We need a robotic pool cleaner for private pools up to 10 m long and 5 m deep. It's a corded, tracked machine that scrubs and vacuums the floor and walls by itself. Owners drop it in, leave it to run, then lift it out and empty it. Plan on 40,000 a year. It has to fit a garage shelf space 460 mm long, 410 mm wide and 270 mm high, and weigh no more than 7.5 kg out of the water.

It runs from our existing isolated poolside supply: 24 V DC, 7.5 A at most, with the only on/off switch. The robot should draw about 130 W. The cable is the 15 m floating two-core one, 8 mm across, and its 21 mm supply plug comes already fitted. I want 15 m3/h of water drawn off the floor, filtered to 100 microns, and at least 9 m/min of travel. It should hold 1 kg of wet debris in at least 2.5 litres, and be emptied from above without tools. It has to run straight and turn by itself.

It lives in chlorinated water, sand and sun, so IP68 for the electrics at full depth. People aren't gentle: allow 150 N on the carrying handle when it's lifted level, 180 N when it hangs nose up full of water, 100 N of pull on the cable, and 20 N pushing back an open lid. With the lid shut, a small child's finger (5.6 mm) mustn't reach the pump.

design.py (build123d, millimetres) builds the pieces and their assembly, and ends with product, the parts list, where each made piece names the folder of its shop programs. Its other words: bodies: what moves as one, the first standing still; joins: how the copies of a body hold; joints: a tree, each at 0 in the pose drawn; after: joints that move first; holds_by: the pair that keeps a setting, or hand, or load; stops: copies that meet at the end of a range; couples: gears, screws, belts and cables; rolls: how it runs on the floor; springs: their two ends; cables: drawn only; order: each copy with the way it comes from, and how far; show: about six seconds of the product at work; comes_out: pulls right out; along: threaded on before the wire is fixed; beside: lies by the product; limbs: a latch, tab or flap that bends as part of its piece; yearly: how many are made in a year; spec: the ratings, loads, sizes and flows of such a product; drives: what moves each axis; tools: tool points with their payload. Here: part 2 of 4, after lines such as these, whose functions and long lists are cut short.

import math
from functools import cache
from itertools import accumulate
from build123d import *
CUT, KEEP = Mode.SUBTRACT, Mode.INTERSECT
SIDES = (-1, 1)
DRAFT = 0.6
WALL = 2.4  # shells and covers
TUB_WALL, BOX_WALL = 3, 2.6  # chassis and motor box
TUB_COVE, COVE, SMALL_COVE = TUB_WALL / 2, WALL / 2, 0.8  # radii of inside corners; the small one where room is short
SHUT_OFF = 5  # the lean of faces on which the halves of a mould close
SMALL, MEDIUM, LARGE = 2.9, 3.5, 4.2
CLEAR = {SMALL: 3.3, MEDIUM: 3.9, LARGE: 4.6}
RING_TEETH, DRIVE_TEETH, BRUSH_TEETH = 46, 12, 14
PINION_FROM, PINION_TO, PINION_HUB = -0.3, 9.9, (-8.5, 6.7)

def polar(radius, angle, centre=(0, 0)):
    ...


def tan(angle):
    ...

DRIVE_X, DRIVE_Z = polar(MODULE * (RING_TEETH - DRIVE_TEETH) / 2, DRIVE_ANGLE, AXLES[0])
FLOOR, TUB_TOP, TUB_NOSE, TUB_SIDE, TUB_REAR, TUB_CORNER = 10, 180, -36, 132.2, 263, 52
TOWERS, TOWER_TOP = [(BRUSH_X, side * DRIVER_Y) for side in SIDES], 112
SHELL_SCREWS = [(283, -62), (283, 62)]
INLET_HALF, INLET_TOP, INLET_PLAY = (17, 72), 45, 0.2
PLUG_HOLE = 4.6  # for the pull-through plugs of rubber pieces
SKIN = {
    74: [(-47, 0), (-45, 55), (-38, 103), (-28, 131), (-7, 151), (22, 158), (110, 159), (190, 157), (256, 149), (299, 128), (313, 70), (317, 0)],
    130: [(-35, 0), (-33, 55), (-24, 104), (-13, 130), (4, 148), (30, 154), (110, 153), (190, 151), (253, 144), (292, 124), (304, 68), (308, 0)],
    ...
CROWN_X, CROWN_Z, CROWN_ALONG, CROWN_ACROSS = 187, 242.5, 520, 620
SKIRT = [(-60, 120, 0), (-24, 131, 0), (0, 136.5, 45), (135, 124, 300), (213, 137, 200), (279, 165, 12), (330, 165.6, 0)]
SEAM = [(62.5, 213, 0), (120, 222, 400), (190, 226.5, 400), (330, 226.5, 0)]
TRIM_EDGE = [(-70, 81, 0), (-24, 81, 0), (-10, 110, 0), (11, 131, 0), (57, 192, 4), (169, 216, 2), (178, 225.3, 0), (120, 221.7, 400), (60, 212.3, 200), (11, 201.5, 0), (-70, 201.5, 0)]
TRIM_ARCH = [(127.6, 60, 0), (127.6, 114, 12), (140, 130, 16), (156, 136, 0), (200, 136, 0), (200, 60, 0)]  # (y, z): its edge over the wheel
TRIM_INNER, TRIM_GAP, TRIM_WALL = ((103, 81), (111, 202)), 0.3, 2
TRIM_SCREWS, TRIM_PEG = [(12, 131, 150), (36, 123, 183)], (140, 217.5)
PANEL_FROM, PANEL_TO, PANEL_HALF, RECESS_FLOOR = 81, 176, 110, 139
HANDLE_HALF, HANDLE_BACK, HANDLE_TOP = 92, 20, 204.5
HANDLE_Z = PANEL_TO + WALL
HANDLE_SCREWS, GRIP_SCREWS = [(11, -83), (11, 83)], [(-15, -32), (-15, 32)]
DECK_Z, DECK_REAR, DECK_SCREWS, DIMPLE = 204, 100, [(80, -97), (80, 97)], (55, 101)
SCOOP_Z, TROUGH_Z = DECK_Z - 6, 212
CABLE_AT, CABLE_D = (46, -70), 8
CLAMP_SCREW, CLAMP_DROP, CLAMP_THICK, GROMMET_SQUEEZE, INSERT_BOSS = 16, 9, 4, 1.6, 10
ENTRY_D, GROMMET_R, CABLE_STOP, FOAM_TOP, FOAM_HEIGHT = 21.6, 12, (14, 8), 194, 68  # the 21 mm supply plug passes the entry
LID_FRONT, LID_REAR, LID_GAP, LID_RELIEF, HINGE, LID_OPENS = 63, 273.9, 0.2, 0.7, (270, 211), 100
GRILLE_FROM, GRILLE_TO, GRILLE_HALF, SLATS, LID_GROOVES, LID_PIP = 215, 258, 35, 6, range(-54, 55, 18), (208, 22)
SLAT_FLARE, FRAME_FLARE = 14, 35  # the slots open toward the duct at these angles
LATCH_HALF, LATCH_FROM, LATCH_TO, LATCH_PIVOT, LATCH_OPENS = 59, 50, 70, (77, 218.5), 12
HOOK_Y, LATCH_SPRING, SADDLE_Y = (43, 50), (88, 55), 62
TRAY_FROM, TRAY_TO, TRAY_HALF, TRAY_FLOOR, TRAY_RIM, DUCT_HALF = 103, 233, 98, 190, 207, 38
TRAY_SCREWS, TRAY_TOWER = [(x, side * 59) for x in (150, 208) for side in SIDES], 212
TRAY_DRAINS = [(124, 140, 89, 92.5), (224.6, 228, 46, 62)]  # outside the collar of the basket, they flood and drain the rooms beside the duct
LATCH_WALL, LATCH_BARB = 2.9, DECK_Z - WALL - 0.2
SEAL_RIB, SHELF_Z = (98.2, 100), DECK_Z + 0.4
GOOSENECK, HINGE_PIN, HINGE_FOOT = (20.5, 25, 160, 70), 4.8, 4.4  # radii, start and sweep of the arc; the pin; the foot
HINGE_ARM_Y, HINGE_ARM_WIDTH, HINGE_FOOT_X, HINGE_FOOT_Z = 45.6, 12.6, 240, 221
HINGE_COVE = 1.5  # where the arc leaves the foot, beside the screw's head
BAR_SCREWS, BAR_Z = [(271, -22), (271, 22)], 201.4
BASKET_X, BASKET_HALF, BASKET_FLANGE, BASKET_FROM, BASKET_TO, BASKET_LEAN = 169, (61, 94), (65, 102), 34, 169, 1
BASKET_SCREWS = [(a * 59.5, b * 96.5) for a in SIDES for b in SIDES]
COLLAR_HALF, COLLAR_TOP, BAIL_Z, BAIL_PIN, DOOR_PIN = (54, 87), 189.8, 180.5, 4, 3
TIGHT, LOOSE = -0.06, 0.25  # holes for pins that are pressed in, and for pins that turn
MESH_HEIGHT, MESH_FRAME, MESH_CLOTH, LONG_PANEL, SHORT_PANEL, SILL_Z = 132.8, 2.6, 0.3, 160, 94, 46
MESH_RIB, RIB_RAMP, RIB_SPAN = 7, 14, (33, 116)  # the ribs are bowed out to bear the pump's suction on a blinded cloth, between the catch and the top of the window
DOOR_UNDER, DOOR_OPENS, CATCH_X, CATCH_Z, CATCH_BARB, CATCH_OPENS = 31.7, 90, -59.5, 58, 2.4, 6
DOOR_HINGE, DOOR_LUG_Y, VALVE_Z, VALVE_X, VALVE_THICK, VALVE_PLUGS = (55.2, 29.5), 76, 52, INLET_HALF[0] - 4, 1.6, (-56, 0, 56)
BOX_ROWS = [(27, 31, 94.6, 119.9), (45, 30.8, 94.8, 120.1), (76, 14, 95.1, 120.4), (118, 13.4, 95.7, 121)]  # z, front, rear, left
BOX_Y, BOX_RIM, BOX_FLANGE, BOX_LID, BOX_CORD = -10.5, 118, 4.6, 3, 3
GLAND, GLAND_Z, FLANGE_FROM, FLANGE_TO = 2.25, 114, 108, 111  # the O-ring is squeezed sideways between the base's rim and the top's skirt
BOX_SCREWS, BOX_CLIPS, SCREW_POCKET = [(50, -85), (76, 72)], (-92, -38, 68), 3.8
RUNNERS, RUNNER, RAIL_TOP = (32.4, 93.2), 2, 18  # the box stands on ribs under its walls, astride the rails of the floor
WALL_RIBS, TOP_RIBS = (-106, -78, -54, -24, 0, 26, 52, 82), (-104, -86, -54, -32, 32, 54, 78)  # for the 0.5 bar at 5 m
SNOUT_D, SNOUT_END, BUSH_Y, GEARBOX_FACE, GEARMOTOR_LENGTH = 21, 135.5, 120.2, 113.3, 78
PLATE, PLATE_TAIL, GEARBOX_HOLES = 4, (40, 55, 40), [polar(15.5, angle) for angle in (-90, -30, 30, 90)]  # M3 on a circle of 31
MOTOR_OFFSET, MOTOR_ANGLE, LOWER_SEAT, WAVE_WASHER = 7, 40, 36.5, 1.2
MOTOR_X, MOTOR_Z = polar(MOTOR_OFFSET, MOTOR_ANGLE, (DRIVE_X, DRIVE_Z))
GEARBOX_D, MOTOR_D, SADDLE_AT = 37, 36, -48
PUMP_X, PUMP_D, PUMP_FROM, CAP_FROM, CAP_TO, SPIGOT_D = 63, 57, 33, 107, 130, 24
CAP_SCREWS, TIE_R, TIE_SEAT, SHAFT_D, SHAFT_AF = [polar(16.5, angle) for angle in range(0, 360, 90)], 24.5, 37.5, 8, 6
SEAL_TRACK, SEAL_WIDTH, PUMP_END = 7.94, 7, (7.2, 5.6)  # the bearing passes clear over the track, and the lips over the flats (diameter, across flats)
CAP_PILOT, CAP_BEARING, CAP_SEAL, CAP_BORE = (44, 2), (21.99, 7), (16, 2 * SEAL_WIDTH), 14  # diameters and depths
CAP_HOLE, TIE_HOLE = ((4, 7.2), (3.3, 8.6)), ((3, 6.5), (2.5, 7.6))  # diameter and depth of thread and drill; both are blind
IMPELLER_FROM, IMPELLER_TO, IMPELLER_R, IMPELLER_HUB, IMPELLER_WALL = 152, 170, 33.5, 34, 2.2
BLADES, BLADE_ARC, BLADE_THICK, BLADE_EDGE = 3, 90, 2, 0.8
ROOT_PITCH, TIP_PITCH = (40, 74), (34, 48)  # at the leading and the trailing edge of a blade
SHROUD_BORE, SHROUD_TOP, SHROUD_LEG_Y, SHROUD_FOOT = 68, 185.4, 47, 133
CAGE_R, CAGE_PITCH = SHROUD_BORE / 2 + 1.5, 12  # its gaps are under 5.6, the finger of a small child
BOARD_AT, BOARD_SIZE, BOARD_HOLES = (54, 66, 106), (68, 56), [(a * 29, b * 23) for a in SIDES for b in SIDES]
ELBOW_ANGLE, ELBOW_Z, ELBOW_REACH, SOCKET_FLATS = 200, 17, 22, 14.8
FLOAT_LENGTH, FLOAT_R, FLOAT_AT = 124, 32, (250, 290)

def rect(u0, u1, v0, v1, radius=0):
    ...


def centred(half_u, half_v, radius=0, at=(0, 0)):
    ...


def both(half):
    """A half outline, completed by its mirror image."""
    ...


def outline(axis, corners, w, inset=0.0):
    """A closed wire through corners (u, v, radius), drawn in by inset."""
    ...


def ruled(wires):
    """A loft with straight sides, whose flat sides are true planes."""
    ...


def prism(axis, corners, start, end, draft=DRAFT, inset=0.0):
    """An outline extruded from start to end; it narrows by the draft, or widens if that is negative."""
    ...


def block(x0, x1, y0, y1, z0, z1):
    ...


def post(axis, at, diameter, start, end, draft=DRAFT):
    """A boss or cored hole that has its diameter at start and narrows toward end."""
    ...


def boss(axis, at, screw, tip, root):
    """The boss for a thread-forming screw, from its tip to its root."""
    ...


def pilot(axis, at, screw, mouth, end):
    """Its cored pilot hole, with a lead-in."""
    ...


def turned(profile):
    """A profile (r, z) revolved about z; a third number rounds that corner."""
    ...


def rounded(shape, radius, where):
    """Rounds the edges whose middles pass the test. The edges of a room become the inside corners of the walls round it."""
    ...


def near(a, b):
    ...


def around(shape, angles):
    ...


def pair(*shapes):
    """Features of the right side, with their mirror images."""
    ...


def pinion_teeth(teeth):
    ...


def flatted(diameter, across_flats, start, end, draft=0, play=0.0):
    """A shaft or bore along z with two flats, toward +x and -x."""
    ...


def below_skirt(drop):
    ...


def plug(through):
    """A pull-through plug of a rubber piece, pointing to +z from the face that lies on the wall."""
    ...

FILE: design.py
def make_drive_pinion():
    foot, seat = PINION_HUB
    with BuildPart() as part:
        add(pinion_teeth(DRIVE_TEETH))
        add(post("z", (0, 0), 14, PINION_FROM, foot))
        add(post("z", (0, 0), 15.6, PINION_TO, seat), mode=CUT)
        add(turned([(5.9, seat), (7.7, seat), (7.6, 1.5), (6, 1.5)]).cut(*around(prism("z", rect(5, 9, -0.65, 0.65), 1, seat), range(30, 390, 60))), mode=CUT)
        add([flatted(SHAFT_D, SHAFT_AF, *span, play=0.03) for span in ((0, 1), (0, foot, -0.55), (1, seat, -0.55))], mode=CUT)
    return part.part


# Shell, front panel, trims and handle


@cache
def skin(inset=0.0, way=1):
    """The body's flanks, lofted through the SKIN outlines from the nose (way 1) or the tail (-1), and drawn in by inset."""
    grid = [[Vector(x, way * y, z) for x, y in both(half[::way])] for z, half in SKIN.items()]
    knots = [0, *accumulate((b - a).length for a, b in zip(grid[2], grid[2][1:] + grid[2][:1]))]
    rows = []
    for i, row in enumerate(grid):
        points = []
        for j, point in enumerate(row):
            along = (row[(j + 1) % len(row)] - point).normalized() + (point - row[j - 1]).normalized()
            normal = along.cross(grid[min(i + 1, len(grid) - 1)][j] - grid[max(i - 1, 0)][j]).normalized()
            points.append(point + Vector(normal.X, normal.Y) * inset / (1 - normal.Z**2))
        rows.append(Wire([Edge.make_spline(points, periodic=True, parameters=knots)]))
    return Solid.make_loft(rows)


@cache
def crown(inset=0.0):
    """All that lies under the arched top, lowered by inset."""
    top, half = CROWN_Z - inset, 175
    edge = top - CROWN_ACROSS + math.sqrt(CROWN_ACROSS**2 - half**2)
    ends = [Vector(CROWN_X, y, z) for y, z in ((-half, edge), (0, top), (half, edge), (half, -100), (-half, -100))]
    section = Wire([Edge.make_three_point_arc(*ends[:3]), *(Edge.make_line(a, b) for a, b in zip(ends[2:], ends[3:] + ends[:1]))])
    axis = Axis((CROWN_X, 0, CROWN_Z - CROWN_ALONG), (0, 1, 0))
    return Solid.revolve(Face(section).rotate(axis, -65), 130, axis)


def crown_z(x, y):
    radius = CROWN_ALONG - CROWN_ACROSS + math.sqrt(CROWN_ACROSS**2 - y**2)
    return CROWN_Z - CROWN_ALONG + math.sqrt(radius**2 - (x - CROWN_X) ** 2)


def above_seam(lift=0.0, front=SEAM[0][0]):
    seam = [(front, SEAM[0][1] + (front - SEAM[0][0]) * 0.155, 0), *SEAM[1:]]
    return prism("y", [(x, z + lift, r) for x, z, r in seam] + [(330, 300), (front + 2, 300)], -200, 200, 0)


def recess(grow=0.0):
    """The hand hole under the handle."""
    plan = both([(-70, 98), (-16, 89, 26), (1, 70), (17, 66, 18)])
    return ruled([outline("z", plan, z, inset - grow) for z, inset in ((RECESS_FLOOR - grow, 14), (RECESS_FLOOR + 8 - grow / 2, 5.5), (HANDLE_Z + 2, -0.9))])


def panel_width(grow=0.0):
    return prism("x", [(side * (PANEL_HALF + grow + (PANEL_TO - z) * tan(DRAFT)), z) for side, z in ((-1, 40), (1, 40), (1, PANEL_TO), (-1, PANEL_TO))], -90, HANDLE_BACK + 12, 0)


@cache
def shell_body(inset):
    """The shell's outside, drawn in by inset: the skin less the seats of lid, handle, access cover and trims."""
    handle_seat = prism("z", rect(-90, HANDLE_BACK, -HANDLE_HALF, HANDLE_HALF, 2), HANDLE_Z - inset, 260, -DRAFT, -inset)
    cover_seat = prism("z", both([(0, HANDLE_HALF + 0.3), (67, HANDLE_HALF + 0.3), (67, 104.5, 3), (DECK_REAR + 8, 104.5)]), DECK_Z - WALL - inset, 260, -DRAFT, -inset)
    trim_seats = [prism("z", rect(x - 6, x + 6, y, 175, 1), z - 5 - inset, 215, -DRAFT, -inset) for x, y, z in TRIM_SCREWS]
    return (skin(inset) & crown(inset)).cut(above_seam(-inset, SEAM[0][0] - inset), handle_seat, cover_seat, *pair(*trim_seats))


def shell_opening():
    half = [(HANDLE_BACK + 5, 88, 3), (DECK_REAR + 1, 88), (DECK_REAR + 1, 103.6), (236, 103.6, 7), (241, 88, 8), (264, 56, 8)]
    return prism("z", both(half), 196, 240, -DRAFT)


def shell_holes():
    """For the screws and the peg of the right trim."""
    return [post("y", (x, z), CLEAR[SMALL], y - 4, 170, 0) for x, y, z in TRIM_SCREWS] + [post("y", TRIM_PEG, 3.4, 108, 170, 0)]


def make_shell():
    deck_under = DECK_Z - 2 * WALL
    bosses = [boss("z", at, MEDIUM, SKIRT[-2][1] + 0.04, 215) for at in SHELL_SCREWS] + [boss("z", at, MEDIUM, BAR_Z, 226) for at in BAR_SCREWS]
    pilots = [pilot("z", at, MEDIUM, SKIRT[-2][1], 194) & skin(WALL - 0.4) for at in SHELL_SCREWS] + [pilot("z", at, MEDIUM, BAR_Z, 226) & shell_body(WALL - 0.4) for at in BAR_SCREWS]
    inner = rounded(shell_body(WALL), COVE, lambda p: p.X > LID_REAR - WALL and near(p.Z, SEAM[-1][1] - WALL))  # all along the seat of the lid
    inner = rounded(inner, COVE, lambda p: p.Z > DECK_Z + WALL and ((p.X < 40 and abs(p.Y) < HANDLE_HALF + 4) or (80 < p.X < DECK_REAR + 7 and 106 < abs(p.Y) < 108)))  # beside the access cover
    with BuildPart() as part:
        add(shell_body(0))
        add(inner.cut(*bosses, *(post("z", at, INSERT_BOSS, 172, deck_under + 1, -DRAFT) for at in DECK_SCREWS)), mode=CUT)
        add([below_skirt(0), panel_width(0.3)], mode=CUT)
        add([shell_opening(), recess()], mode=CUT)
        add([*pilots, *(post("z", at, 5, DECK_Z - WALL, 174, 0.55) + post("z", at, 5.8, DECK_Z - WALL, DECK_Z - WALL - 0.6, 35) for at in DECK_SCREWS)], mode=CUT)
        add(pair(post("z", DIMPLE, 7.4, 225, 205, 1) - crown(0.7)), mode=CUT)
        add([*pair(*shell_holes()), *(post("z", at, CLEAR[LARGE], PANEL_TO - 1, HANDLE_Z + 1, 0) for at in HANDLE_SCREWS)], mode=CUT)
    return part.part


@cache
def panel_body(inset):
    return (skin(inset, -1) & block(-90, 340, -170, 170, 60, PANEL_TO - inset)) - recess(inset)


def panel_bounds():
    return panel_width() & prism("y", [(-90, PANEL_FROM), (-20, PANEL_FROM), (HANDLE_BACK + 3, 125), (HANDLE_BACK + 2, PANEL_TO + 1), (-90, PANEL_TO + 1)], -150, 150, 0)


def make_front_panel():
    inner = rounded(panel_body(WALL), COVE, lambda p: near(p.Z, PANEL_TO - WALL) or (p.Z > RECESS_FLOOR - 5 and (p.X < -23 or (p.X < 0 and abs(p.Y) > 86))))  # under the flange, and round the hand hole
    with BuildPart() as part:
        add(panel_body(0) - inner)
        add(panel_bounds(), mode=KEEP)
        add([boss("z", at, MEDIUM, TOWER_TOP, RECESS_FLOOR - 1) for at in TOWERS])
        add([pilot("z", at, MEDIUM, TOWER_TOP, RECESS_FLOOR - 2) for at in TOWERS], mode=CUT)
        add([post("z", at, CLEAR[LARGE], PANEL_TO - 4, PANEL_TO + 1, 0) for at in HANDLE_SCREWS], mode=CUT)
    return part.part


def trim_bounds():
    """The trim seen from the side, less the arch over the wheel."""
    return prism("y", TRIM_EDGE, 95, 170, DRAFT, -0.2) - prism("x", TRIM_ARCH, -80, 60, 0)


def trim_inboard():
    (y0, z0), (y1, z1) = TRIM_INNER
    return prism("x", [(40, 40), (y0, 40), (y0, z0), (y1, z1), (y1 - 3, 260), (40, 260)], -120, 260, 0)


def make_trim_right():
    under = skin(-TRIM_GAP - TRIM_WALL / 2)
    with BuildPart() as part:
        add(skin(-TRIM_GAP - TRIM_WALL) & trim_bounds())
        add([skin(-TRIM_GAP), trim_inboard()], mode=CUT)
        add([boss("y", (x, z), SMALL, y, 160) & under for x, y, z in TRIM_SCREWS])
        add(post("y", TRIM_PEG, 2.9, 114, 130, -DRAFT) & under)
        add([pilot("y", (x, z), SMALL, y, y + 25) & skin(-TRIM_GAP - 0.4) for x, y, z in TRIM_SCREWS], mode=CUT)
    return part.part


def make_trim_left():
    return make_trim_right().mirror(Plane.XZ)


def handle_plan(z, knee, end, inset=0.0):
    shrink = (z - HANDLE_Z) * tan(1)
    side, back = HANDLE_HALF - 0.4 - shrink, HANDLE_BACK - 0.4 - shrink
    half = [(knee - 3, 0, 300), (knee, 54, 34), (end, side, 3), (back, side, 3), (back, 74.5 + shrink, 3), (8 - shrink, 73 + shrink, 5), (-6 - shrink, 50 + shrink, 10)]
    return outline("z", both(half), z, inset)


def handle_body(inset=0.0):
    rows = [(HANDLE_Z - inset, -37 - inset * 0.6, -10 - inset * 0.6), (HANDLE_TOP - 6 - inset * 0.4, -25, 3.5), (HANDLE_TOP - 2 - inset * 0.7, -21.5, 7), (HANDLE_TOP - inset, -17, 10)]
    return ruled([handle_plan(z, knee + inset * 0.25, end + inset * 0.25, inset) for z, knee, end in rows])


def grip_window(grow=0.0):
    return prism("x", [(-43 - grow, 170), (43 + grow, 170), (42 + grow, HANDLE_TOP - 5 + grow), (-42 - grow, HANDLE_TOP - 5 + grow)], -10, 0, 0)


def make_handle():
    with BuildPart() as part:
        add(handle_body())
        add([handle_body(WALL), grip_window(0.2)], mode=CUT)
        add([boss("z", at, LARGE, HANDLE_Z, HANDLE_TOP) & handle_body(1.2) & block(0, 30, -99, 99, HANDLE_Z, 220) for at in HANDLE_SCREWS])
        add([boss("z", at, SMALL, HANDLE_Z + 2.2, HANDLE_TOP) & handle_body(1.2) for at in GRIP_SCREWS])
        add([pilot("z", at, LARGE, HANDLE_Z, HANDLE_TOP - 2.5) & handle_body(2) for at in HANDLE_SCREWS], mode=CUT)
        add([pilot("z", at, SMALL, HANDLE_Z + 2.2, HANDLE_TOP - 3) for at in GRIP_SCREWS], mode=CUT)
        add([prism("z", centred(1.1, 3.5, at=(x + 1, y)), HANDLE_TOP + 1, HANDLE_TOP - 1, 2) for x, y in GRIP_SCREWS], mode=CUT)
    return part.part


def make_handle_grip():
    """Closes the handle below and behind, where the fingers lie."""
    with BuildPart() as part:
        add(prism("z", both([(-35.3, 0, 300), (-32.3, 52.5, 31), (-18, 72, 2), (0.5, 66, 2), (-9, 49.5, 10), (-9, 42.6), (-6, 42.6)]), HANDLE_Z, HANDLE_Z + 2.2, 0))
        add(prism("z", rect(-8.6, -6, -42.6, 42.6), HANDLE_Z + 2.2, HANDLE_TOP - 5, 1.2))
        add([post("z", at, CLEAR[SMALL], HANDLE_Z, HANDLE_Z + 3, 0) for at in GRIP_SCREWS], mode=CUT)
    return part.part


# Access cover and cable entry


def access_body(inset):
    """The deck with the hump that turns the jet toward the lid, the trough in it, the finger scoop and the cable boss, lowered by inset."""
    hump = ruled([outline("z", rect(x, 130, -half, half, 8), z - inset, inset) for x, half, z in ((55, 41.5, DECK_Z - 1), (62, 40.5, 214), (96, 39.5, 221))])
    scoop = prism("z", both([(29, 40, 5), (52, 50, 4)]), DECK_Z + 1, SCOOP_Z - inset, 28, -inset * 1.2)
    trough = prism("z", rect(66, 80, -32, 32, 3), 222, TROUGH_Z - inset, 10, -inset)
    return block(0, 130, -125, 125, 170, DECK_Z - inset).fuse(hump, post("z", CABLE_AT, 32 - 2 * inset, DECK_Z - 1 - inset, DECK_Z + 4 - inset, 15)) - [scoop, trough]


def make_access_cover():
    under, hood = DECK_Z - WALL, SHROUD_BORE / 2 + 1.5
    plan = both([(HANDLE_BACK + 0.6, HANDLE_HALF - 0.2, 2), (67.5, HANDLE_HALF - 0.2), (67.5, 104, 3), (DECK_REAR, 104, 2)])
    skirt = lambda r: [(130, -r), (130, r), (PUMP_X - r, r, r - 0.1), (PUMP_X - r, -r, r - 0.1)]
    outer = rounded(access_body(0), COVE, lambda p: near(p.Z, SCOOP_Z) or near(p.Z, TROUGH_Z) or (near(p.Z, DECK_Z) and math.dist((p.X, p.Y), CABLE_AT) < 17))
    inner = rounded(access_body(WALL), COVE, lambda p: near(p.Z, under) and HANDLE_BACK < p.X < 54 and abs(p.Y) < 50)  # round the scoop
    with BuildPart() as part:
        add(outer - inner)
        add((prism("z", skirt(hood + 1.8), SHROUD_TOP + 0.4, 222, -DRAFT) - prism("z", skirt(hood), SHROUD_TOP + 0.4, 222)) & access_body(WALL / 2))
        add(prism("z", plan, under, 180, DRAFT) + prism("z", plan, under, 230, DRAFT), mode=KEEP)
        clamp_screws = [(CABLE_AT[0] + side * CLAMP_SCREW, CABLE_AT[1]) for side in SIDES]
        add(prism("z", centred(0.8, 26, at=(73, 0)), 211, 215))
        for x, y in DECK_SCREWS[1:]:  # a bead round the field of each screw
            field = rect(x - 10, x + 14, y - 24, y + 6, 3)
            add(pair(prism("z", field, DECK_Z - 0.5, DECK_Z + 0.7, 10) - prism("z", field, DECK_Z, DECK_Z + 0.7, -10, 1.4)))
        gland = [post("z", CABLE_AT, 2 * GROMMET_R + 5.2, under - CLAMP_DROP, DECK_Z + 3, -DRAFT), *(boss("z", at, SMALL, under - CLAMP_DROP, DECK_Z + 3) for at in clamp_screws)]
        add([piece & access_body(WALL / 2) for piece in gland])
        add([post("z", CABLE_AT, 2 * GROMMET_R + 0.5, under - CLAMP_DROP, under + 4), *(pilot("z", at, SMALL, under - CLAMP_DROP, under + 0.7) for at in clamp_screws)], mode=CUT)
        add([post("z", CABLE_AT, ENTRY_D, DECK_Z, DECK_Z + 5, 0), *(post("z", at, 4.5, under - 1, DECK_Z + 1, 0) for at in DECK_SCREWS)], mode=CUT)
        add(pair(block(69.5, LATCH_PIVOT[0] + 1, HOOK_Y[0] - 0.6, HOOK_Y[1] + 1, under - 0.1, DECK_Z + 0.1)), mode=CUT)
    return part.part


def make_grommet():
    """Threaded on the cable before the plugs are moulded on. The clamp squeezes its body in the cover's boss. It has its free length; z = 0 is the underside of the deck."""
    with BuildPart() as part:
        with BuildSketch(Plane.XZ):
            bore, foot, neck = CABLE_D / 2, -CLAMP_DROP - GROMMET_SQUEEZE, ENTRY_D / 2 - 0.1
            head = [(12, 6.6), (12.4, 8), (11.5, 9.6), (9.5, 10), (9.5, 12), (11, 12.4), (11.4, 14), (10, 16), (6, 17), (bore, 17)]
            Polygon((bore, foot), (GROMMET_R, foot), (GROMMET_R, 4), (neck, 4), (neck, 6.6), *head, align=None)
        revolve(axis=Axis.Z)
    return part.part


def make_cable_clamp():
    """Slips onto the cable from the side, over the stop that is crimped there. Its nose hooks under the shell's rim, which takes the pull."""
    nose = HANDLE_BACK + WALL + 0.5 - CABLE_AT[0]
    with BuildPart() as part:
        with BuildSketch():
            SlotOverall(2 * CLAMP_SCREW + 9, 29)
        extrude(amount=-CLAMP_THICK, taper=DRAFT)
        add([prism("z", rect(nose, -12, -7, 7), 0, -CLAMP_THICK), prism("z", rect(nose, nose + 3.2, -7, 7), 0, CLAMP_DROP - WALL)])
        add(prism("z", rect(-CABLE_D / 2, CABLE_D / 2, -CABLE_D / 2, 20, 3.9), 0, -CLAMP_THICK, DRAFT, -0.2), mode=CUT)
        add([post("z", (side * CLAMP_SCREW, 0), CLEAR[SMALL], 0, -CLAMP_THICK, 0) for side in SIDES], mode=CUT)
    return part.part


def make_foam_float():
    """Its notch leaves room for two fingers on the locking ring of the cable plug."""
    with BuildPart() as part:
        add(prism("z", [(-18, -39, 4), (-1, -39, 4), (-1, -9, 4), (18, -9, 4), (18, 27, 4), (-18, 27, 4)], 0, -FOAM_HEIGHT, 1))
        add(post("z", (0, 0), INSERT_BOSS + 0.1, 0, -23, 1), mode=CUT)
    return part.part


def float_shape(inset):
    with BuildPart() as part:
        with BuildSketch():
            Ellipse(FLOAT_LENGTH / 2 - inset * 1.3, FLOAT_R - inset)
            split(bisect_by=Plane.XZ)
        revolve(axis=Axis.X)
    return part.part


def make_float_half():
    """Two of these close over the cable; the pegs of each locate in the sockets of the other, and are welded there by ultrasound."""
    pegs, sockets = ([(x, side * 22) for x in (-24, 24)] for side in SIDES)
    with BuildPart() as part:
        add(float_shape(0) - float_shape(2))
        add([post("z", at, 7, 0, 24, -DRAFT) & float_shape(1) for at in sockets])
        add([post("z", at, 4.6, 0, 24, -DRAFT) & float_shape(1) for at in pegs])
        add(block(-70, 70, -40, 40, -40, 0), mode=CUT)
        add([post("z", at, 3.56, 0, -6) for at in pegs])
        add([post("z", at, 3.5, 0, 14) for at in sockets], mode=CUT)
        add(post("x", (0, 0), CABLE_D, -70, 70, 0), mode=CUT)
        add([prism("z", centred(0.7, 4, at=(x, y)), 36, 14, 1) for x in (-14, 14) for y in (-15, 15)], mode=CUT)
    return part.part


def make_float_core():
    """Two of these give the flooded float its lift, and pinch the cable."""
    with BuildPart() as part:
        add(float_shape(1.9) & prism("z", centred(46, 17.6), 0, FLOAT_R, 1.5))
        add(post("x", (0, 0), CABLE_D - 0.8, -70, 70, 0), mode=CUT)
    return part.part


# Lid


def grille_plan():
    return rect(GRILLE_FROM, GRILLE_TO, -GRILLE_HALF, GRILLE_HALF, 6)


def latch_notch():
    return prism("z", rect(40, LATCH_TO + 2.4, -LATCH_HALF - 0.6, LATCH_HALF + 0.6, 2), 240, 205, -DRAFT)


def seal_rib():
    """Closes on the access cover and on the shell, so that water is neither drawn in nor blown out under the latch."""
    hump, shelf, seat = 221.4, TRAY_RIM + 0.3, 219.4
    edge = [(39.5, hump), (41.6, shelf), (70.2, shelf), (70.4, SHELF_Z), (104, SHELF_Z), (104.2, seat), (125, seat), (125.3, 245)]
    lower_edge = prism("x", edge + [(-y, z) for y, z in reversed(edge)], 90, 110, 0)
    return prism("z", rect(*SEAL_RIB, -130, 130), 234, 200, 0.55) & lower_edge & skin(WALL / 2) & crown(WALL / 2)


def hinge_relief(lift=0.0):
    """Behind the hinge, the edge of the lid dips as it opens."""
    rim = SEAM[-1][1] + lift
    return prism("y", [(HINGE[0] - 6, rim - 1), (HINGE[0] - 6, rim), (HINGE[0], rim + LID_RELIEF), (300, rim + LID_RELIEF), (300, rim - 1)], -140, 140, 0)

def make_lid():
    hold = crown(WALL / 2)
    (px, pz), (sx, sy) = LATCH_PIVOT, LATCH_SPRING
    feet = [(HINGE_FOOT_X, side * HINGE_ARM_Y) for side in SIDES]
    with BuildPart() as part:
        add(skin() & crown() & above_seam(LID_GAP, LID_FRONT))
        add(skin(WALL) & crown(WALL), mode=CUT)
        add(block(LID_REAR, 300, -40, 40, 220, 240), mode=CUT)  # a land for the gate
        add(hinge_relief(), mode=CUT)
        add((prism("z", grille_plan(), 230, 245, 5, -3.6) & crown(-0.7)) - hold)  # the bezel round the grille
        add(pair(post("z", LID_PIP, 3.2, crown_z(*LID_PIP) - 1, crown_z(*LID_PIP) + 0.5, 0)))
        add([prism("z", rect(LATCH_TO + 5, LATCH_TO + 17, y - 0.7, y + 0.7), 238, 224, 1) - crown(0.4) for y in LID_GROOVES], mode=CUT)
        add([latch_notch(), prism("z", grille_plan(), 250, 225, DRAFT, -0.35)], mode=CUT)
        add([boss("z", at, MEDIUM, TRAY_TOWER, 245) & hold for at in TRAY_SCREWS] + [boss("z", at, MEDIUM, HINGE_FOOT_Z, 245) & hold for at in feet])
        add([prism("z", rect(x - 6, x + 8.5, y + side * 3.2 - 0.65, y + side * 3.2 + 0.65), HINGE_FOOT_Z, 245, -DRAFT) & hold for x, y in feet for side in SIDES] + [seal_rib()])
        add([pilot("z", at, MEDIUM, TRAY_TOWER, 240) & crown(2) for at in TRAY_SCREWS] + [pilot("z", at, MEDIUM, HINGE_FOOT_Z, 240) & crown(2) for at in feet], mode=CUT)
        add(pair(prism("z", rect(LID_FRONT + 0.6, LID_FRONT + 2.6, LATCH_HALF + 1, HANDLE_HALF - 0.6), 228, DECK_Z + 1) & hold))
        # Saddles for the latch's pins, and the stops over its tails
        slot = prism("y", [(px - 2.15, pz - 5), (px + 2.15, pz - 5), (px + 2.1, pz + 2.15, 2), (px - 2.1, pz + 2.15, 2)], 50, 70, 0)
        saddle = prism("z", centred(4.4, 1.4, at=(px, SADDLE_Y)), pz - 2.2, 235, -DRAFT) - slot
        add(pair(saddle & hold, prism("z", centred(2.5, 0.9, at=(sx, sy)), pz + LATCH_WALL / 2, 235, -DRAFT) & hold))
    return part.part


def grille_slot(k):
    """The outlines of a slot: above the grille, at its waist, and below, where it flares so that the jet fills it."""
    pitch = (GRILLE_TO - GRILLE_FROM - 3) / SLATS
    x, half_x, half_y = GRILLE_FROM + 1.5 + pitch * (k + 0.5), pitch / 2 - 0.75, GRILLE_HALF - 3.5
    waist, depth = crown_z(x + pitch / 2, GRILLE_HALF) - 0.5, 5
    front, rear, ends = (depth * tan(angle) for angle in (SLAT_FLARE if k else FRAME_FLARE, 1.5 if k < SLATS - 1 else FRAME_FLARE, FRAME_FLARE))
    plan, mouth = centred(half_x, half_y, 1.5, (x, 0)), rect(x - half_x - front, x + half_x + rear, -half_y - ends, half_y + ends, 1.5)
    inset = (243 - waist) * tan(1.5)
    return [outline("z", plan, 243), outline("z", plan, waist, inset), outline("z", mouth, waist - depth, inset)]


def make_grille():
    with BuildPart() as part:
        add(prism("z", grille_plan(), 232, 245, DRAFT) & crown(0.3))
        add(prism("z", grille_plan(), 225, 245, 0, -2.5) & crown(WALL + 0.05))
        add(crown(WALL + 1.9), mode=CUT)
        for k in range(SLATS):
            add(ruled(grille_slot(k)), mode=CUT)
    return part.part


def tray(inset):
    return prism("z", rect(TRAY_FROM, TRAY_TO, -TRAY_HALF, TRAY_HALF, 16), TRAY_RIM, TRAY_FLOOR + inset, 8, inset)


def ramp_section(inset=0.0):
    return [(side * (DUCT_HALF - inset + (0.6 * taper) * (1 - inset)), z) for side, taper, z in ((-1, 1, TRAY_FLOOR + inset), (1, 1, TRAY_FLOOR + inset), (1, 0, 244), (-1, 0, 244))]


def ramp(inset):
    """The rear end of the duct, which rises to the grille."""
    slope = [(212, 180), (221.6 - inset * 1.27, 180), (275 - inset * 1.27, 248), (212, 248)]
    return prism("x", ramp_section(inset), 200, 290, 0) & prism("y", slope, -50, 50, 0)


def duct_mouth():
    return prism("z", rect(95, 112, -DUCT_HALF + 2.5, DUCT_HALF - 2.5), TRAY_FLOOR + 2, 245, -DRAFT)


def duct_spigot():
    """Two cheeks and a sill that reach forward to the hood over the pump."""
    front, back, parting = DECK_REAR + 0.5, TRAY_FROM + 3.5, TRAY_RIM - 1
    below = ruled([outline("z", rect(x, back, -half, half), z) for x, half, z in ((front + 1.3, DUCT_HALF, TRAY_FLOOR), (front, DUCT_HALF + 0.4, parting))])
    return below + prism("z", rect(front, back, -DUCT_HALF - 0.4, DUCT_HALF + 0.4), parting, 236, 0.55) - duct_mouth()


def tray_towers(grow):
    return [post("z", at, 8.6 + 2 * grow, TRAY_FLOOR - 1, TRAY_TOWER - 2 + grow, 1) for at in TRAY_SCREWS]


def grille_relief(deeper=0.0):
    """Room for the flange of the grille."""
    return prism("z", grille_plan(), 225, 245, 0, -3.7) - crown(WALL + 1.95 + deeper)


def make_inner_shell():
    """Shuts the basket, and leads the jet from the pump to the grille."""
    plan, (px, pz), shelf = rect(TRAY_FROM, TRAY_TO, -TRAY_HALF, TRAY_HALF, 16), LATCH_PIVOT, SHELF_Z
    room = tray(2) + prism("z", plan, TRAY_RIM, 245, -DRAFT, 2)
    with BuildPart() as part:
        add([tray(0), prism("z", plan, TRAY_RIM, 245), ramp(0)])
        add([room, ramp(2)], mode=CUT)
        add(pair(prism("z", rect(TRAY_FROM + 1, TRAY_TO - 0.6, DUCT_HALF - 2.4, DUCT_HALF + 0.1), TRAY_FLOOR + 1, 245, 0.55) & (tray(0.5) + prism("z", plan, TRAY_RIM, 245, 0, 0.5))))
        add(duct_spigot())
        add(crown(WALL + 0.4), mode=KEEP)
        add(grille_relief(), mode=CUT)
        add(duct_mouth(), mode=CUT)
        add([tower & block(100, 240, -90, 90, TRAY_FLOOR, 240) for tower in tray_towers(2)])
        add([*tray_towers(0), *(post("z", at, CLEAR[MEDIUM], 205, 215, 0) for at in TRAY_SCREWS)], mode=CUT)
        add(pair(*(prism("z", rect(*edges, 1), TRAY_FLOOR - 1, TRAY_FLOOR + 3, 2) for edges in TRAY_DRAINS)), mode=CUT)
        # Shelves that close the latch's saddles and seat its springs
        add(pair(prism("z", [(px - 4, 53), (82, 53), (82, 46), (TRAY_FROM + 1.5, 42), (TRAY_FROM + 1.5, 70), (px - 4, 65)], shelf, TRAY_RIM, 0)))
        add(pair(prism("z", centred(3.6, 1.5, at=(px, SADDLE_Y)), TRAY_RIM, pz - 2.25)))
        add(pair(post("z", LATCH_SPRING, 3.6, TRAY_RIM, pz - LATCH_WALL / 2 - (LATCH_SPRING[0] + 1.7 - px) * tan(LATCH_OPENS))))
    return part.part


def latch_top(inset=0.0):
    return prism("y", [(LATCH_FROM - 10, 218.5 - inset), (LATCH_TO + 10, 230.5 - inset), (LATCH_TO + 10, 190), (LATCH_FROM - 10, 190)], -80, 80, 0)


def make_latch():
    (px, pz), (y0, y1), barb = LATCH_PIVOT, HOOK_Y, LATCH_BARB
    under, over, tail = pz - LATCH_WALL / 2, pz + LATCH_WALL / 2, LATCH_SPRING[0] + 4
    with BuildPart() as part:
        add((latch_top() - latch_top(LATCH_WALL)) & prism("z", rect(LATCH_FROM, LATCH_TO, -LATCH_HALF, LATCH_HALF, 4), 205, 240, 0))
        riser = prism("y", [(67, under), (LATCH_TO + 0.3, under), (LATCH_TO + 0.1, 230), (66.5, 230)], y0, 55, 0) & latch_top(1.4)
        plate = prism("z", [(67, y0), (px + 0.5, y0), (px + 0.5, y1 + 1), (tail, y1 + 1), (tail, LATCH_HALF), (73, LATCH_HALF), (LATCH_TO + 0.3, 55), (67, 55)], under, over, 0)
        hook = prism("y", [(px - 2.3, pz), (px + 0.5, pz), (px + 0.8, barb), (px + 3, barb), (px + 3, barb - 0.8), (px - 0.4, barb - 4.4), (px - 2, barb - 4.4)], y0 - 1, y1 + 1, 0)
        hook &= prism("z", rect(px - 5, px + 5, y0 - 0.8, y1 + 0.8), pz, barb - 5, 3)
        add(pair(riser, plate, hook, post("y", LATCH_PIVOT, 4, LATCH_HALF - 3, SADDLE_Y + 2, 0)))
    return part.part


def arm_screw_hole():
    return post("y", (HINGE_FOOT_X - HINGE[0], 0), CLEAR[MEDIUM], HINGE_FOOT_Z - HINGE[1] - HINGE_FOOT, 30, 0)


def make_hinge_arm():
    """A gooseneck about the hinge's axis, z; its pin points to -z and to +z, so that one piece serves both sides."""
    foot, top, half = HINGE_FOOT_X - HINGE[0], HINGE_FOOT_Z - HINGE[1], HINGE_ARM_WIDTH / 2
    inner, outer, start, sweep_by = GOOSENECK
    with BuildPart() as part:
        with BuildSketch() as outline:
            with BuildLine():
                for radius in (inner, outer):
                    CenterArc((0, 0), radius, start, sweep_by)
                for angle in (start, start + sweep_by):
                    Line(polar(inner, angle), polar(outer, angle))
            make_face()
            with Locations(polar(12, 225)):
                Rectangle(24, outer - inner, rotation=225)
            Polygon((foot - 5, top - HINGE_FOOT), (-inner - 0.5, top - HINGE_FOOT), polar(inner, start), (-inner, top), (foot - 5, top), align=None)
            Circle(3.4)
            fillet(outline.vertices().sort_by_distance((-outer, top - HINGE_FOOT))[0], HINGE_COVE)
        extrude(amount=half, taper=0.55)
        mirror(about=Plane.XY)
        add([post("z", (0, 0), HINGE_PIN, 0, side * (half + 3.6)) for side in SIDES])
        add([post("z", (0, 0), 2, side * (half + 3.6), side * 1) for side in SIDES], mode=CUT)
        add(arm_screw_hole(), mode=CUT)
    return part.part


def hinge_bores():
    return pair(post("y", HINGE, HINGE_PIN + 0.3, 35, 60, 0))


def make_hinge_bar():
    x, z = HINGE
    half = HINGE_ARM_Y - HINGE_ARM_WIDTH / 2 - 0.3
    with BuildPart() as part:
        add(prism("z", rect(x - 9, x + 8, -half + 0.3, half - 0.3), BAR_Z - WALL, z + 6, -DRAFT))
        add(rounded(prism("z", rect(x - 9 + WALL, x + 12, -half + 0.3 + WALL, half - 0.3 - WALL), BAR_Z, z + 7, -DRAFT), COVE, lambda p: p.Z < z + 6), mode=CUT)
        add(prism("y", [(x + 9, z - 9), (x + 3.5, z + 7), (x + 12, z + 7)], -50, 50, 0), mode=CUT)
        add([*hinge_bores(), *(post("z", at, CLEAR[MEDIUM], BAR_Z - 3, BAR_Z + 1, 0) for at in BAR_SCREWS)], mode=CUT)
    return part.part


# Basket


def basket_wall(inset):
    return prism("z", centred(*BASKET_HALF, 12), BASKET_TO, BASKET_FROM + inset, BASKET_LEAN, inset)


def basket_windows():
    """One long and one short window; the other two lie opposite. The long one's sill has a tongue for the catch."""
    long, short = (rect(6 - width / 2, width / 2 - 6, SILL_Z, BASKET_TO - 9, 3) for width in (LONG_PANEL, SHORT_PANEL))
    tongue = [(-13, SILL_Z, 2), (-10, CATCH_Z, 2), (10, CATCH_Z, 2), (13, SILL_Z, 2)]
    return [prism(axis, corners, half - 6, half + 20, -DRAFT) for axis, corners, half in zip("xy", (long[:1] + tongue + long[1:], short), BASKET_HALF)]


def door_pin_holes(fit):
    return pair(post("y", DOOR_HINGE, DOOR_PIN + fit, DOOR_LUG_Y - 10, 115, 0))


def make_basket_frame():
    floor = BASKET_FROM + 2
    with BuildPart() as part:
        add([basket_wall(0), prism("z", centred(*BASKET_FLANGE, 6), BASKET_TO, BASKET_TO - WALL, 0)])
        add([boss("z", at, SMALL, BASKET_TO - 11, BASKET_TO - 2) for at in BASKET_SCREWS])
        add([basket_wall(2), *around(basket_windows()[0], (0, 180)), *around(basket_windows()[1], (0, 180))], mode=CUT)
        add(prism("z", centred(53.5, 86.5, 4.5), floor, floor + 6, 1))  # the groove for the mesh panels, and its stops
        for stop in (centred(2.5, 0.8, at=(BASKET_HALF[0] - 6, LONG_PANEL / 2 + 0.9)), centred(0.8, 2.5, at=(SHORT_PANEL / 2 + 0.9, BASKET_HALF[1] - 6))):
            add(pair(*around(prism("z", stop, floor, floor + 5.9), (0, 180))))
        add(pair(prism("z", rect(DOOR_HINGE[0] - 3.1, DOOR_HINGE[0] + 3.1, DOOR_LUG_Y, DOOR_LUG_Y + 3.5), BASKET_FROM, DOOR_HINGE[1] - 3.3)))
        add([prism("z", centred(51.9, 84.9, 3), BASKET_FROM, floor + 6, -0.55), *door_pin_holes(LOOSE)], mode=CUT)
        add([pilot("z", at, SMALL, BASKET_TO, BASKET_TO - 9.5) for at in BASKET_SCREWS], mode=CUT)
    return part.part


def bail_holes(fit):
    return around(post("x", (0, BAIL_Z), BAIL_PIN + fit, 47, 80, 0), (0, 180))


def make_basket_rim():
    (x, y), grip = COLLAR_HALF, 2 + MESH_FRAME + MESH_CLOTH + 0.2
    with BuildPart() as part:
        with BuildSketch(Plane.XY.offset(BASKET_TO)):
            RectangleRounded(2 * BASKET_FLANGE[0], 2 * BASKET_FLANGE[1], 6)
            with Locations(BASKET_SCREWS):
                Circle(CLEAR[SMALL] / 2, mode=CUT)
        extrude(amount=WALL)
        add(prism("z", centred(x, y, 4), BASKET_TO + WALL, COLLAR_TOP))
        add(prism("z", centred(x - 2.2, y - 2.2, 2), BASKET_TO, COLLAR_TOP, -DRAFT), mode=CUT)
        add(around(prism("z", rect(x - 5.2, x - 1, -4, 4), BASKET_TO, COLLAR_TOP), (0, 180)))
        add(around(block(BASKET_HALF[0] - grip - 1.6, BASKET_HALF[0] - grip, -12, 12, BASKET_TO - 3, BASKET_TO), (0, 180)))  # lugs that keep the panels
        add(around(block(-12, 12, BASKET_HALF[1] - grip - 1.6, BASKET_HALF[1] - grip, BASKET_TO - 3, BASKET_TO), (0, 180)))
        add(bail_holes(TIGHT), mode=CUT)
    return part.part


def bail_grooves():
    """Two along each leg, beside its rib."""
    return [[prism("x", rect(12, COLLAR_HALF[1] - 2, BAIL_Z + z - 1.8, BAIL_Z + z + 1.8, 1), side * (COLLAR_HALF[0] + 2.8), side * 80, -1) for z in (-4.2, 4.2)] for side in (1, -1)]


def make_basket_handle():
    """Folded by hand; it has no spring, since the lid could not fold it."""
    (x, y), heel = COLLAR_HALF, BAIL_Z - BASKET_TO - WALL

    def bow(inner, outer):
        side = [(x + inner, y + 0.5 + inner, 5 + inner), (x + inner, -heel), (x + outer, -heel), (x + outer, y + 0.5 + outer, 5 + outer)]
        return side + [(-u, *v) for u, *v in reversed(side)]

    with BuildPart() as part:
        add([prism("z", bow(0.5, 4), BAIL_Z, BAIL_Z + side * 8) for side in SIDES])
        add(prism("z", bow(2, 6.5), BAIL_Z - 1.2, BAIL_Z + 1.2, 0) & block(-70, 70, 11.25, 110, 0, 300))
        add(prism("x", [(-heel - 1, BAIL_Z - 1), (-heel + 0.1, BAIL_Z - 1), (-7, BAIL_Z - 5.5), (-3, BAIL_Z - 8.1), (-heel - 1, BAIL_Z - 9)], -70, 70, 0), mode=CUT)
        add(bail_holes(LOOSE) + sum(bail_grooves(), []), mode=CUT)
    return part.part


def mesh_frame(width, braced):
    """z = 0 is the face that the cloth lies on."""
    middle, slant = (0, MESH_HEIGHT / 2), math.degrees(math.atan2(MESH_HEIGHT - 22, width - 16))
    low, high = RIB_SPAN
    reach = (high - middle[1] - 1) / math.sin(math.radians(slant))
    bows = [(7 - width / 2, width / 2 - 7, 0), (low - middle[1], high - middle[1], 90)] + [(-reach, reach, side * slant) for side in SIDES if braced]
    with BuildPart() as part:
        with BuildSketch():
            with Locations(middle):
                RectangleRounded(width, MESH_HEIGHT, 3)
                RectangleRounded(width - 16, MESH_HEIGHT - 22, 2, mode=CUT)
                Rectangle(3, MESH_HEIGHT)
                Rectangle(width, 3)
                if braced:
                    for side in SIDES:
                        Rectangle(math.hypot(width - 12, MESH_HEIGHT - 18), 3, rotation=side * slant)
                    with Locations([place for side in SIDES for place in ((side * width / 4, MESH_HEIGHT / 2 - 11), (side * (width / 2 - 8.5), 36))]):
                        Circle(8)
        extrude(amount=MESH_FRAME)
        with Locations(middle):
            for start, end, angle in bows:
                foot, crest = outline("z", rect(start, end, -1.5, 1.5), MESH_FRAME), outline("z", rect(start + RIB_RAMP, end - RIB_RAMP, -1.4, 1.4), MESH_RIB)
                add(ruled([foot, crest]).rotate(Axis.Z, angle))
            if braced:  # the crossing is cored out
                add(post("z", (0, 0), 9.4, 0, MESH_RIB, 1))
                add(post("z", (0, 0), 4.6, MESH_RIB, 2, 1), mode=CUT)
    return part.part


def mesh_cloth(width):
    with BuildPart() as part:
        with BuildSketch():
            with Locations((0, MESH_HEIGHT / 2)):
                RectangleRounded(width - 6, MESH_HEIGHT - 6, 3)
        extrude(amount=MESH_CLOTH)
    return part.part


def make_long_panel():
    return mesh_frame(LONG_PANEL, True)


def make_short_panel():
    return mesh_frame(SHORT_PANEL, False)


def make_long_mesh():
    return mesh_cloth(LONG_PANEL)


def make_short_mesh():
    return mesh_cloth(SHORT_PANEL)


def chimney(grow):
    """It slides over the inlet collar, with the same draft."""
    return prism("z", centred(*INLET_HALF, 5), DOOR_UNDER, VALVE_Z - 2 + grow, DRAFT, (DOOR_UNDER - FLOOR + 1) * tan(DRAFT) - INLET_PLAY - grow)


def catch_window():
    """The core reaches through it to the barb; its three free sides lean."""
    low, high = DOOR_UNDER - 1, CATCH_Z + 0.1
    return ruled([outline("z", rect(CATCH_X + front, CATCH_X + back, -half, half), z) for front, back, half, z in ((-0.1, 4.6, 4.8, low), (0.16, 2.8, 3.1, high))])


def make_basket_bottom():
    (hx, hz), top, barb = DOOR_HINGE, BASKET_FROM - 0.2, CATCH_Z + 0.1
    heel = BASKET_FROM - hz
    with BuildPart() as part:
        add(prism("z", rect(-58.6, hx + 1.3, -91.6, 91.6, 9), DOOR_UNDER, top, 0))
        add(prism("z", centred(51.55, 84.55, 2.8), top, top + 5, 2) - prism("z", centred(49.7, 82.7, 1), top, top + 5, -DRAFT))  # a lip inside the frame
        add(pair(*(prism("z", rect(-50, 50, y - 0.75, y + 0.75), DOOR_UNDER, hz - 3) for y in (20, 58))))
        add(pair(prism("z", rect(CATCH_X - 2.4, -INLET_HALF[0] - 5, 5.4, 7.2), DOOR_UNDER, hz - 3)))  # ribs that stiffen the root of the catch
        add([block(CATCH_X - 2.4, -57, -9, 9, DOOR_UNDER, top), chimney(2), prism("z", rect(CATCH_X - 2.4, CATCH_X, -9, 9), top, barb + 9, 0.55)])
        taper = prism("z", centred(9, 4.75, at=(CATCH_X, 0)), DOOR_UNDER - 1, barb + 7, 3.6)
        add(prism("y", [(CATCH_X - 0.8, top), (CATCH_X + CATCH_BARB, top), (CATCH_X + CATCH_BARB, barb + 0.9), (CATCH_X - 0.8, barb + 6)], -5, 5, 0) & taper)
        add(pair(prism("y", [(hx - 3.1, top), (hx - 3.1, hz - 3, 2.5), (hx + heel, hz - 3), (hx + heel, hz - 1), (hx + 3.2, hz + 2.6), (hx + 1.3, top)], DOOR_LUG_Y - 9.3, DOOR_LUG_Y - 0.3, 0)))
        add([chimney(0), prism("z", centred(INLET_HALF[0] + 0.6, 70), DOOR_UNDER, 25, -35), catch_window(), *door_pin_holes(TIGHT), *pair(block(hx - 3.5, 70, DOOR_LUG_Y - 0.3, DOOR_LUG_Y + 3.8, 20, 40))], mode=CUT)
        add([prism("z", rect(2 - INLET_HALF[0], VALVE_X - 5.5, -67, 67, 3), VALVE_Z - 3, VALVE_Z + 1, 0), *(post("z", (VALVE_X, y), PLUG_HOLE, VALVE_Z - 3, VALVE_Z + 1, 0) for y in VALVE_PLUGS)], mode=CUT)
    return part.part


def make_inlet_valve():
    """A flap over the inlet, held along x = 0 by its plugs."""
    with BuildPart() as part:
        with BuildSketch():
            with Locations((VALVE_X, 0)):
                RectangleRounded(2 * INLET_HALF[0] + 3, 2 * INLET_HALF[1], 4)
        extrude(amount=-VALVE_THICK)
        with Locations([(0, y) for y in VALVE_PLUGS]):
            add(plug(2))
    return part.part


# Sealed motor unit


def box_plan(row=BOX_ROWS[-1]):
    _, front, rear, left = row
    return rect(front, rear, -left, left + 2 * BOX_Y, 6)


def box_body(inset):
    return ruled([outline("z", box_plan(row), row[0] + inset * (row == BOX_ROWS[0]), inset) for row in BOX_ROWS])


def snout_bore():
    """The seats of a shaft seal 8 x 16 x 7 and of a bush 8 x 14 x 8 behind it, and the spigot hole of the gearbox."""
    at = (DRIVE_X, DRIVE_Z)
    seats = post("y", at, 15.95, -SNOUT_END, 7 - SNOUT_END, 0.55) + post("y", at, 13.92, 7 - SNOUT_END, -BUSH_Y, 0)
    return seats + post("y", at, 17, -SNOUT_END, 1 - SNOUT_END, 45) + post("y", at, 12.5, -BUSH_Y, 1 - GEARBOX_FACE - PLATE)


def motor_seat():
    return post("y", (MOTOR_X, MOTOR_Z), MOTOR_D + 0.1, SADDLE_AT - 3, SADDLE_AT + 3, 0)


def make_box_base():
    plan, (floor, *_), (_, _, rear, left) = box_plan(), BOX_ROWS[0], BOX_ROWS[-1]
    rim = [prism("z", plan, FLANGE_FROM, FLANGE_TO, 0, -BOX_FLANGE), prism("z", plan, FLANGE_TO, GLAND_Z, DRAFT, 0.25 - GLAND), prism("z", plan, GLAND_Z, BOX_RIM, 0.55)]
    tail_from, tail_to, tail_z = PLATE_TAIL
    seat, half = FLOOR + SCREW_POCKET + TUB_WALL, BOX_ROWS[0][3] + BOX_Y
    runners = [centred(RUNNER / 2, half - 7, at=(x, BOX_Y)) for x in RUNNERS]
    runners += [rect(RUNNERS[0] + 6, RUNNERS[1] - 6, y - RUNNER / 2, y + RUNNER / 2) for y in (BOX_Y + side * (half - RUNNER / 2 - 0.25) for side in SIDES)]
    hull = (box_body(0) & block(0, 120, -130, 130, 0, FLANGE_TO)) + [prism("z", plan, FLOOR + TUB_WALL, floor + 1, -0.55) for plan in runners]  # open at the corners, so that no air stays under the box
    between = lambda p: RUNNERS[0] + 1 < p.X < RUNNERS[1] - 1 and abs(p.Y - BOX_Y) < half - RUNNER
    room = box_body(BOX_WALL) - prism("z", rect(10, 64, SADDLE_AT - 0.8, SADDLE_AT + 0.8), MOTOR_Z - 3, floor, -0.55)  # less the saddle of the gearmotor
    with BuildPart() as part:
        add([rounded(hull, BOX_WALL / 2, lambda p: near(p.Z, floor) and between(p)), *rim, post("y", (DRIVE_X, DRIVE_Z), SNOUT_D, -SNOUT_END, -119, -DRAFT)])
        add([boss("z", at, LARGE, seat, floor + 1) for at in BOX_SCREWS])
        add([prism("z", centred(*half, at=at), seat + 1, floor + 1, -DRAFT) for at in BOX_SCREWS for half in ((11, 0.8), (0.8, 11))])
        add([prism("z", rect(rear - 2.4, rear + 4.3, y - 1.4, y + 1.4), FLANGE_FROM, floor + 3, 0.55) for y in WALL_RIBS])
        add([rounded(room, BOX_WALL / 2, lambda p: near(p.Z, floor + BOX_WALL) or (abs(p.Y - SADDLE_AT) < 2 and p.X < RUNNERS[0] + 3)), motor_seat()], mode=CUT)
        add([prism("z", rect(x - 1.3, x + 1.3, 2 - left, -GEARBOX_FACE + 3), floor + 2, tail_z + 10, 0.55) for x in (tail_from - 1.3, tail_to + 1.3)])  # a fork for the motor plate's tail
        add([snout_bore(), *(pilot("z", at, LARGE, seat, floor + 0.4) for at in BOX_SCREWS)], mode=CUT)
    return part.part


def gearbox_screws():
    """Seen from the left, as (x, z)."""
    return [polar(math.hypot(*at), MOTOR_ANGLE + math.degrees(math.atan2(at[1], at[0])), (MOTOR_X, MOTOR_Z)) for at in GEARBOX_HOLES]


def make_motor_plate():
    """Screwed to the gearbox; its tail takes the motor's reaction to the base."""
    (tail_from, tail_to, tail_z), wall = PLATE_TAIL, -GEARBOX_FACE - PLATE
    corners = [(21.5, 100, 5), (21.5, 70, 6), (tail_from, 56, 6), (tail_from, tail_z, 2), (tail_to, tail_z, 2), (tail_to, 57, 8), (58.5, 68, 10), (58.5, 93, 8), (46, 102.5, 8)]
    with BuildPart() as part:
        add(prism("y", corners, -GEARBOX_FACE, wall))
        add(post("y", (DRIVE_X, DRIVE_Z), 12.1, -GEARBOX_FACE, wall, -DRAFT), mode=CUT)
        add([post("y", at, 3.4, -GEARBOX_FACE, wall, 0) + post("y", at, 6.3, wall + 1.8, wall, -DRAFT) for at in gearbox_screws()], mode=CUT)
    return part.part


def cap_screws():
    return [(PUMP_X + x, y) for x, y in CAP_SCREWS]


def board_screws():
    return [(BOARD_AT[0] + x, BOARD_AT[1] - y) for x, y in BOARD_HOLES]


def make_box_top():
    plan, top, pump = box_plan(), BOX_RIM + BOX_LID, (PUMP_X, 0)
    legs, (_, front, rear, _) = [(PUMP_X, side * SHROUD_LEG_Y) for side in SIDES], BOX_ROWS[-1]
    lip = ruled([outline("z", plan, BOX_RIM - drop, BOX_WALL + inset) for drop, inset in ((0, 0.15), (3.6, 0.2), (4.6, 0.7))])
    gland = ruled([outline("z", plan, z, -GLAND - lead) for z, lead in ((BOX_RIM, -0.02), (GLAND_Z - 1, 0.03), (FLANGE_TO, 0.9))])
    with BuildPart() as part:
        add([prism("z", plan, top, FLANGE_TO + 0.3, 0.55, -BOX_FLANGE) - gland, post("z", pump, 56, top, top + 1, 45)])
        add(lip - prism("z", plan, BOX_RIM, BOX_RIM - 5, -DRAFT, BOX_WALL + 2.2) - post("z", pump, PUMP_D + 0.6, BOX_RIM, BOX_RIM - 5, -DRAFT))  # backs the rim against the O-ring
        add([prism("z", rect(front + BOX_WALL + 1, rear - BOX_WALL - 1, y - 0.9, y + 0.9), BOX_RIM, BOX_RIM - 7) for y in TOP_RIBS])
        with Locations([(x, y, top) for x in (front - BOX_FLANGE + 4.7, rear + BOX_FLANGE - 4.7) for y in BOX_CLIPS]):  # a pad and two cheeks for each clip
            add(block(-3.7, 3.7, -9, 9, 0, 0.7).fuse(*pair(block(-3, 3, 8.1, 9.7, 0, 1.5))))
        add([boss("z", at, MEDIUM, SHROUD_FOOT, top) for at in legs] + [boss("z", at, SMALL, BOARD_AT[2], BOX_RIM) for at in board_screws()])
        with Locations(pump):  # teeth between the bars of the shroud's cage
            add(around(prism("z", centred(1, 2.45, at=(CAGE_R, 0)), top, top + 3, 3), range(0, 360, CAGE_PITCH)))
        # Ribs that hold the gearmotor down and against the wall
        add(prism("z", centred(12, 1.1, at=(MOTOR_X, SADDLE_AT)), BOX_RIM, MOTOR_Z + 12) - motor_seat())
        end = GEARMOTOR_LENGTH - GEARBOX_FACE
        add(prism("z", rect(MOTOR_X - 1.2, MOTOR_X + 1.2, end + 0.1, end + 5), BOX_RIM, MOTOR_Z + 11))
        add(post("z", pump, 49.7, BOX_RIM, BOX_RIM + 1.9, 0) - post("z", pump, 43.3, BOX_RIM, BOX_RIM + 1.9, 0), mode=CUT)  # for an O-ring 44 x 2.5
        add([post("z", pump, SPIGOT_D + 0.3, BOX_RIM, top + 1), SOCKET * flatted(16, SOCKET_FLATS, 0, BOX_LID, play=0.25), *(post("z", at, 4.5, BOX_RIM, top + 1) for at in cap_screws())], mode=CUT)
        add([pilot("z", at, MEDIUM, SHROUD_FOOT, top - 0.5) for at in legs] + [pilot("z", at, SMALL, BOARD_AT[2], BOX_RIM + 0.5) for at in board_screws()], mode=CUT)
    return part.part


def make_box_clip():
    """x = 0 is the flange's edge, y = 0 the base's rim."""
    jaw = FLANGE_FROM - BOX_RIM + 0.05
    profile = [(-4, jaw), (0.1, jaw), (0.1, 3.7), (-8.4, 3.7), (-8.4, 2.95), (-9.4, 2.95), (-11, 4.4), (-11, 5.6), (2.3, 5.6, 1.5), (2.3, jaw - 2.2, 1.5), (-4, jaw - 2.2)]
    with BuildPart() as part:
        add([prism("z", profile, 0, side * 8, 0.55, 0.05) for side in SIDES])
    return part.part


def make_pump_cap():
    """z = 0 is the face on the motor's can. It seats a bearing 608 below and two shaft seals 8 x 16 x 7 above, with grease between them."""
    foot, flange, top = -CAP_PILOT[1], BOX_RIM - CAP_FROM, CAP_TO - CAP_FROM
    pilot_r, bearing_r, seal_r = CAP_PILOT[0] / 2, CAP_BEARING[0] / 2, CAP_SEAL[0] / 2
    with BuildPart() as part:
        with BuildSketch(Plane.XZ):
            outside = [(pilot_r - 0.3, foot), (pilot_r, foot + 0.3), (pilot_r, 0), (PUMP_D / 2, 0), (PUMP_D / 2, flange), (SPIGOT_D / 2, flange), (SPIGOT_D / 2, top - 0.5), (SPIGOT_D / 2 - 0.5, top)]
            seal = [(seal_r + 0.3, top), (seal_r, top - 0.5), (seal_r, top - CAP_SEAL[1]), (CAP_BORE / 2, top - CAP_SEAL[1])]
            bearing = [(CAP_BORE / 2, foot + CAP_BEARING[1]), (bearing_r, foot + CAP_BEARING[1]), (bearing_r, foot + 0.3), (bearing_r + 0.3, foot)]
            Polygon(*outside, *seal, *bearing, align=None)
        revolve(axis=Axis.Z)
        add([post("z", at, d, flange, flange - depth, 0) for at in CAP_SCREWS for d, depth in CAP_HOLE], mode=CUT)
        add([post("z", (0, side * TIE_R), d, 0, depth, 0) for side in SIDES for d, depth in TIE_HOLE], mode=CUT)
    return part.part


def blade_height(radius, run):
    """The middle of a blade, from its leading edge (run = 0) to its trailing edge (1). The pitch grows along it, and toward the hub."""
    root, tip = (BLADE_ARC / 360 * run * (leading + (trailing - leading) * run / 2) for leading, trailing in (ROOT_PITCH, TIP_PITCH))
    return IMPELLER_FROM + 0.6 + root + (tip - root) * (radius - IMPELLER_HUB / 2) / (IMPELLER_R - IMPELLER_HUB / 2)


def blade(inner, outer, depth=0):
    """A cambered blade that thins toward both edges; with a depth, what lies under its middle."""
    sections = []
    for run in (k / 6 for k in range(7)):
        half = BLADE_EDGE / 2 + 2 * (BLADE_THICK - BLADE_EDGE) * run * (1 - run)
        span = (-depth, 0) if depth else (-half, half)
        corners = [(r, blade_height(r, run) + lift) for r, lift, _ in rect(inner, outer, *span)]
        sections.append(outline("y", corners, 0).rotate(Axis.Z, BLADE_ARC * (1 - run)))
    return Solid.make_loft(sections)


def under_blade(inner, outer):
    """What the core forms under a blade; its end leans out from the trailing edge."""
    tops = {r: blade_height(r, 1) for r in (inner + 0.1, outer - 0.1)}
    wedges = [outline("x", [(0, z), ((IMPELLER_FROM - z) * tan(SHUT_OFF), IMPELLER_FROM), (1, IMPELLER_FROM), (1, z - 2)], r) for r, z in tops.items()]
    return blade(inner, outer, 20) + ruled(wedges)


def make_impeller():
    turns, root, roof = range(0, 360, 360 // BLADES), IMPELLER_HUB / 2 - 1.5, IMPELLER_TO - IMPELLER_WALL
    hollow = post("z", (0, 0), IMPELLER_HUB - 2 * IMPELLER_WALL, IMPELLER_FROM, roof, 1.2) - post("z", (0, 0), 11.8, IMPELLER_FROM, IMPELLER_TO, -1.2)
    hollow = rounded(hollow, COVE, lambda p: near(p.Z, roof))
    with BuildPart() as part:
        add(post("z", (0, 0), IMPELLER_HUB, IMPELLER_FROM, IMPELLER_TO, 1.5))
        add(around(blade(root, IMPELLER_R), turns))
        add(around(under_blade(root + 0.1, root + 3) & post("z", (0, 0), IMPELLER_HUB + 0.2, IMPELLER_FROM, IMPELLER_TO, -1.5), turns))
        add(hollow, mode=CUT)
        add([flatted(*PUMP_END, IMPELLER_TO - 3, *span, play=0.05) for span in ((IMPELLER_TO,), (IMPELLER_FROM, -DRAFT))], mode=CUT)
    return part.part
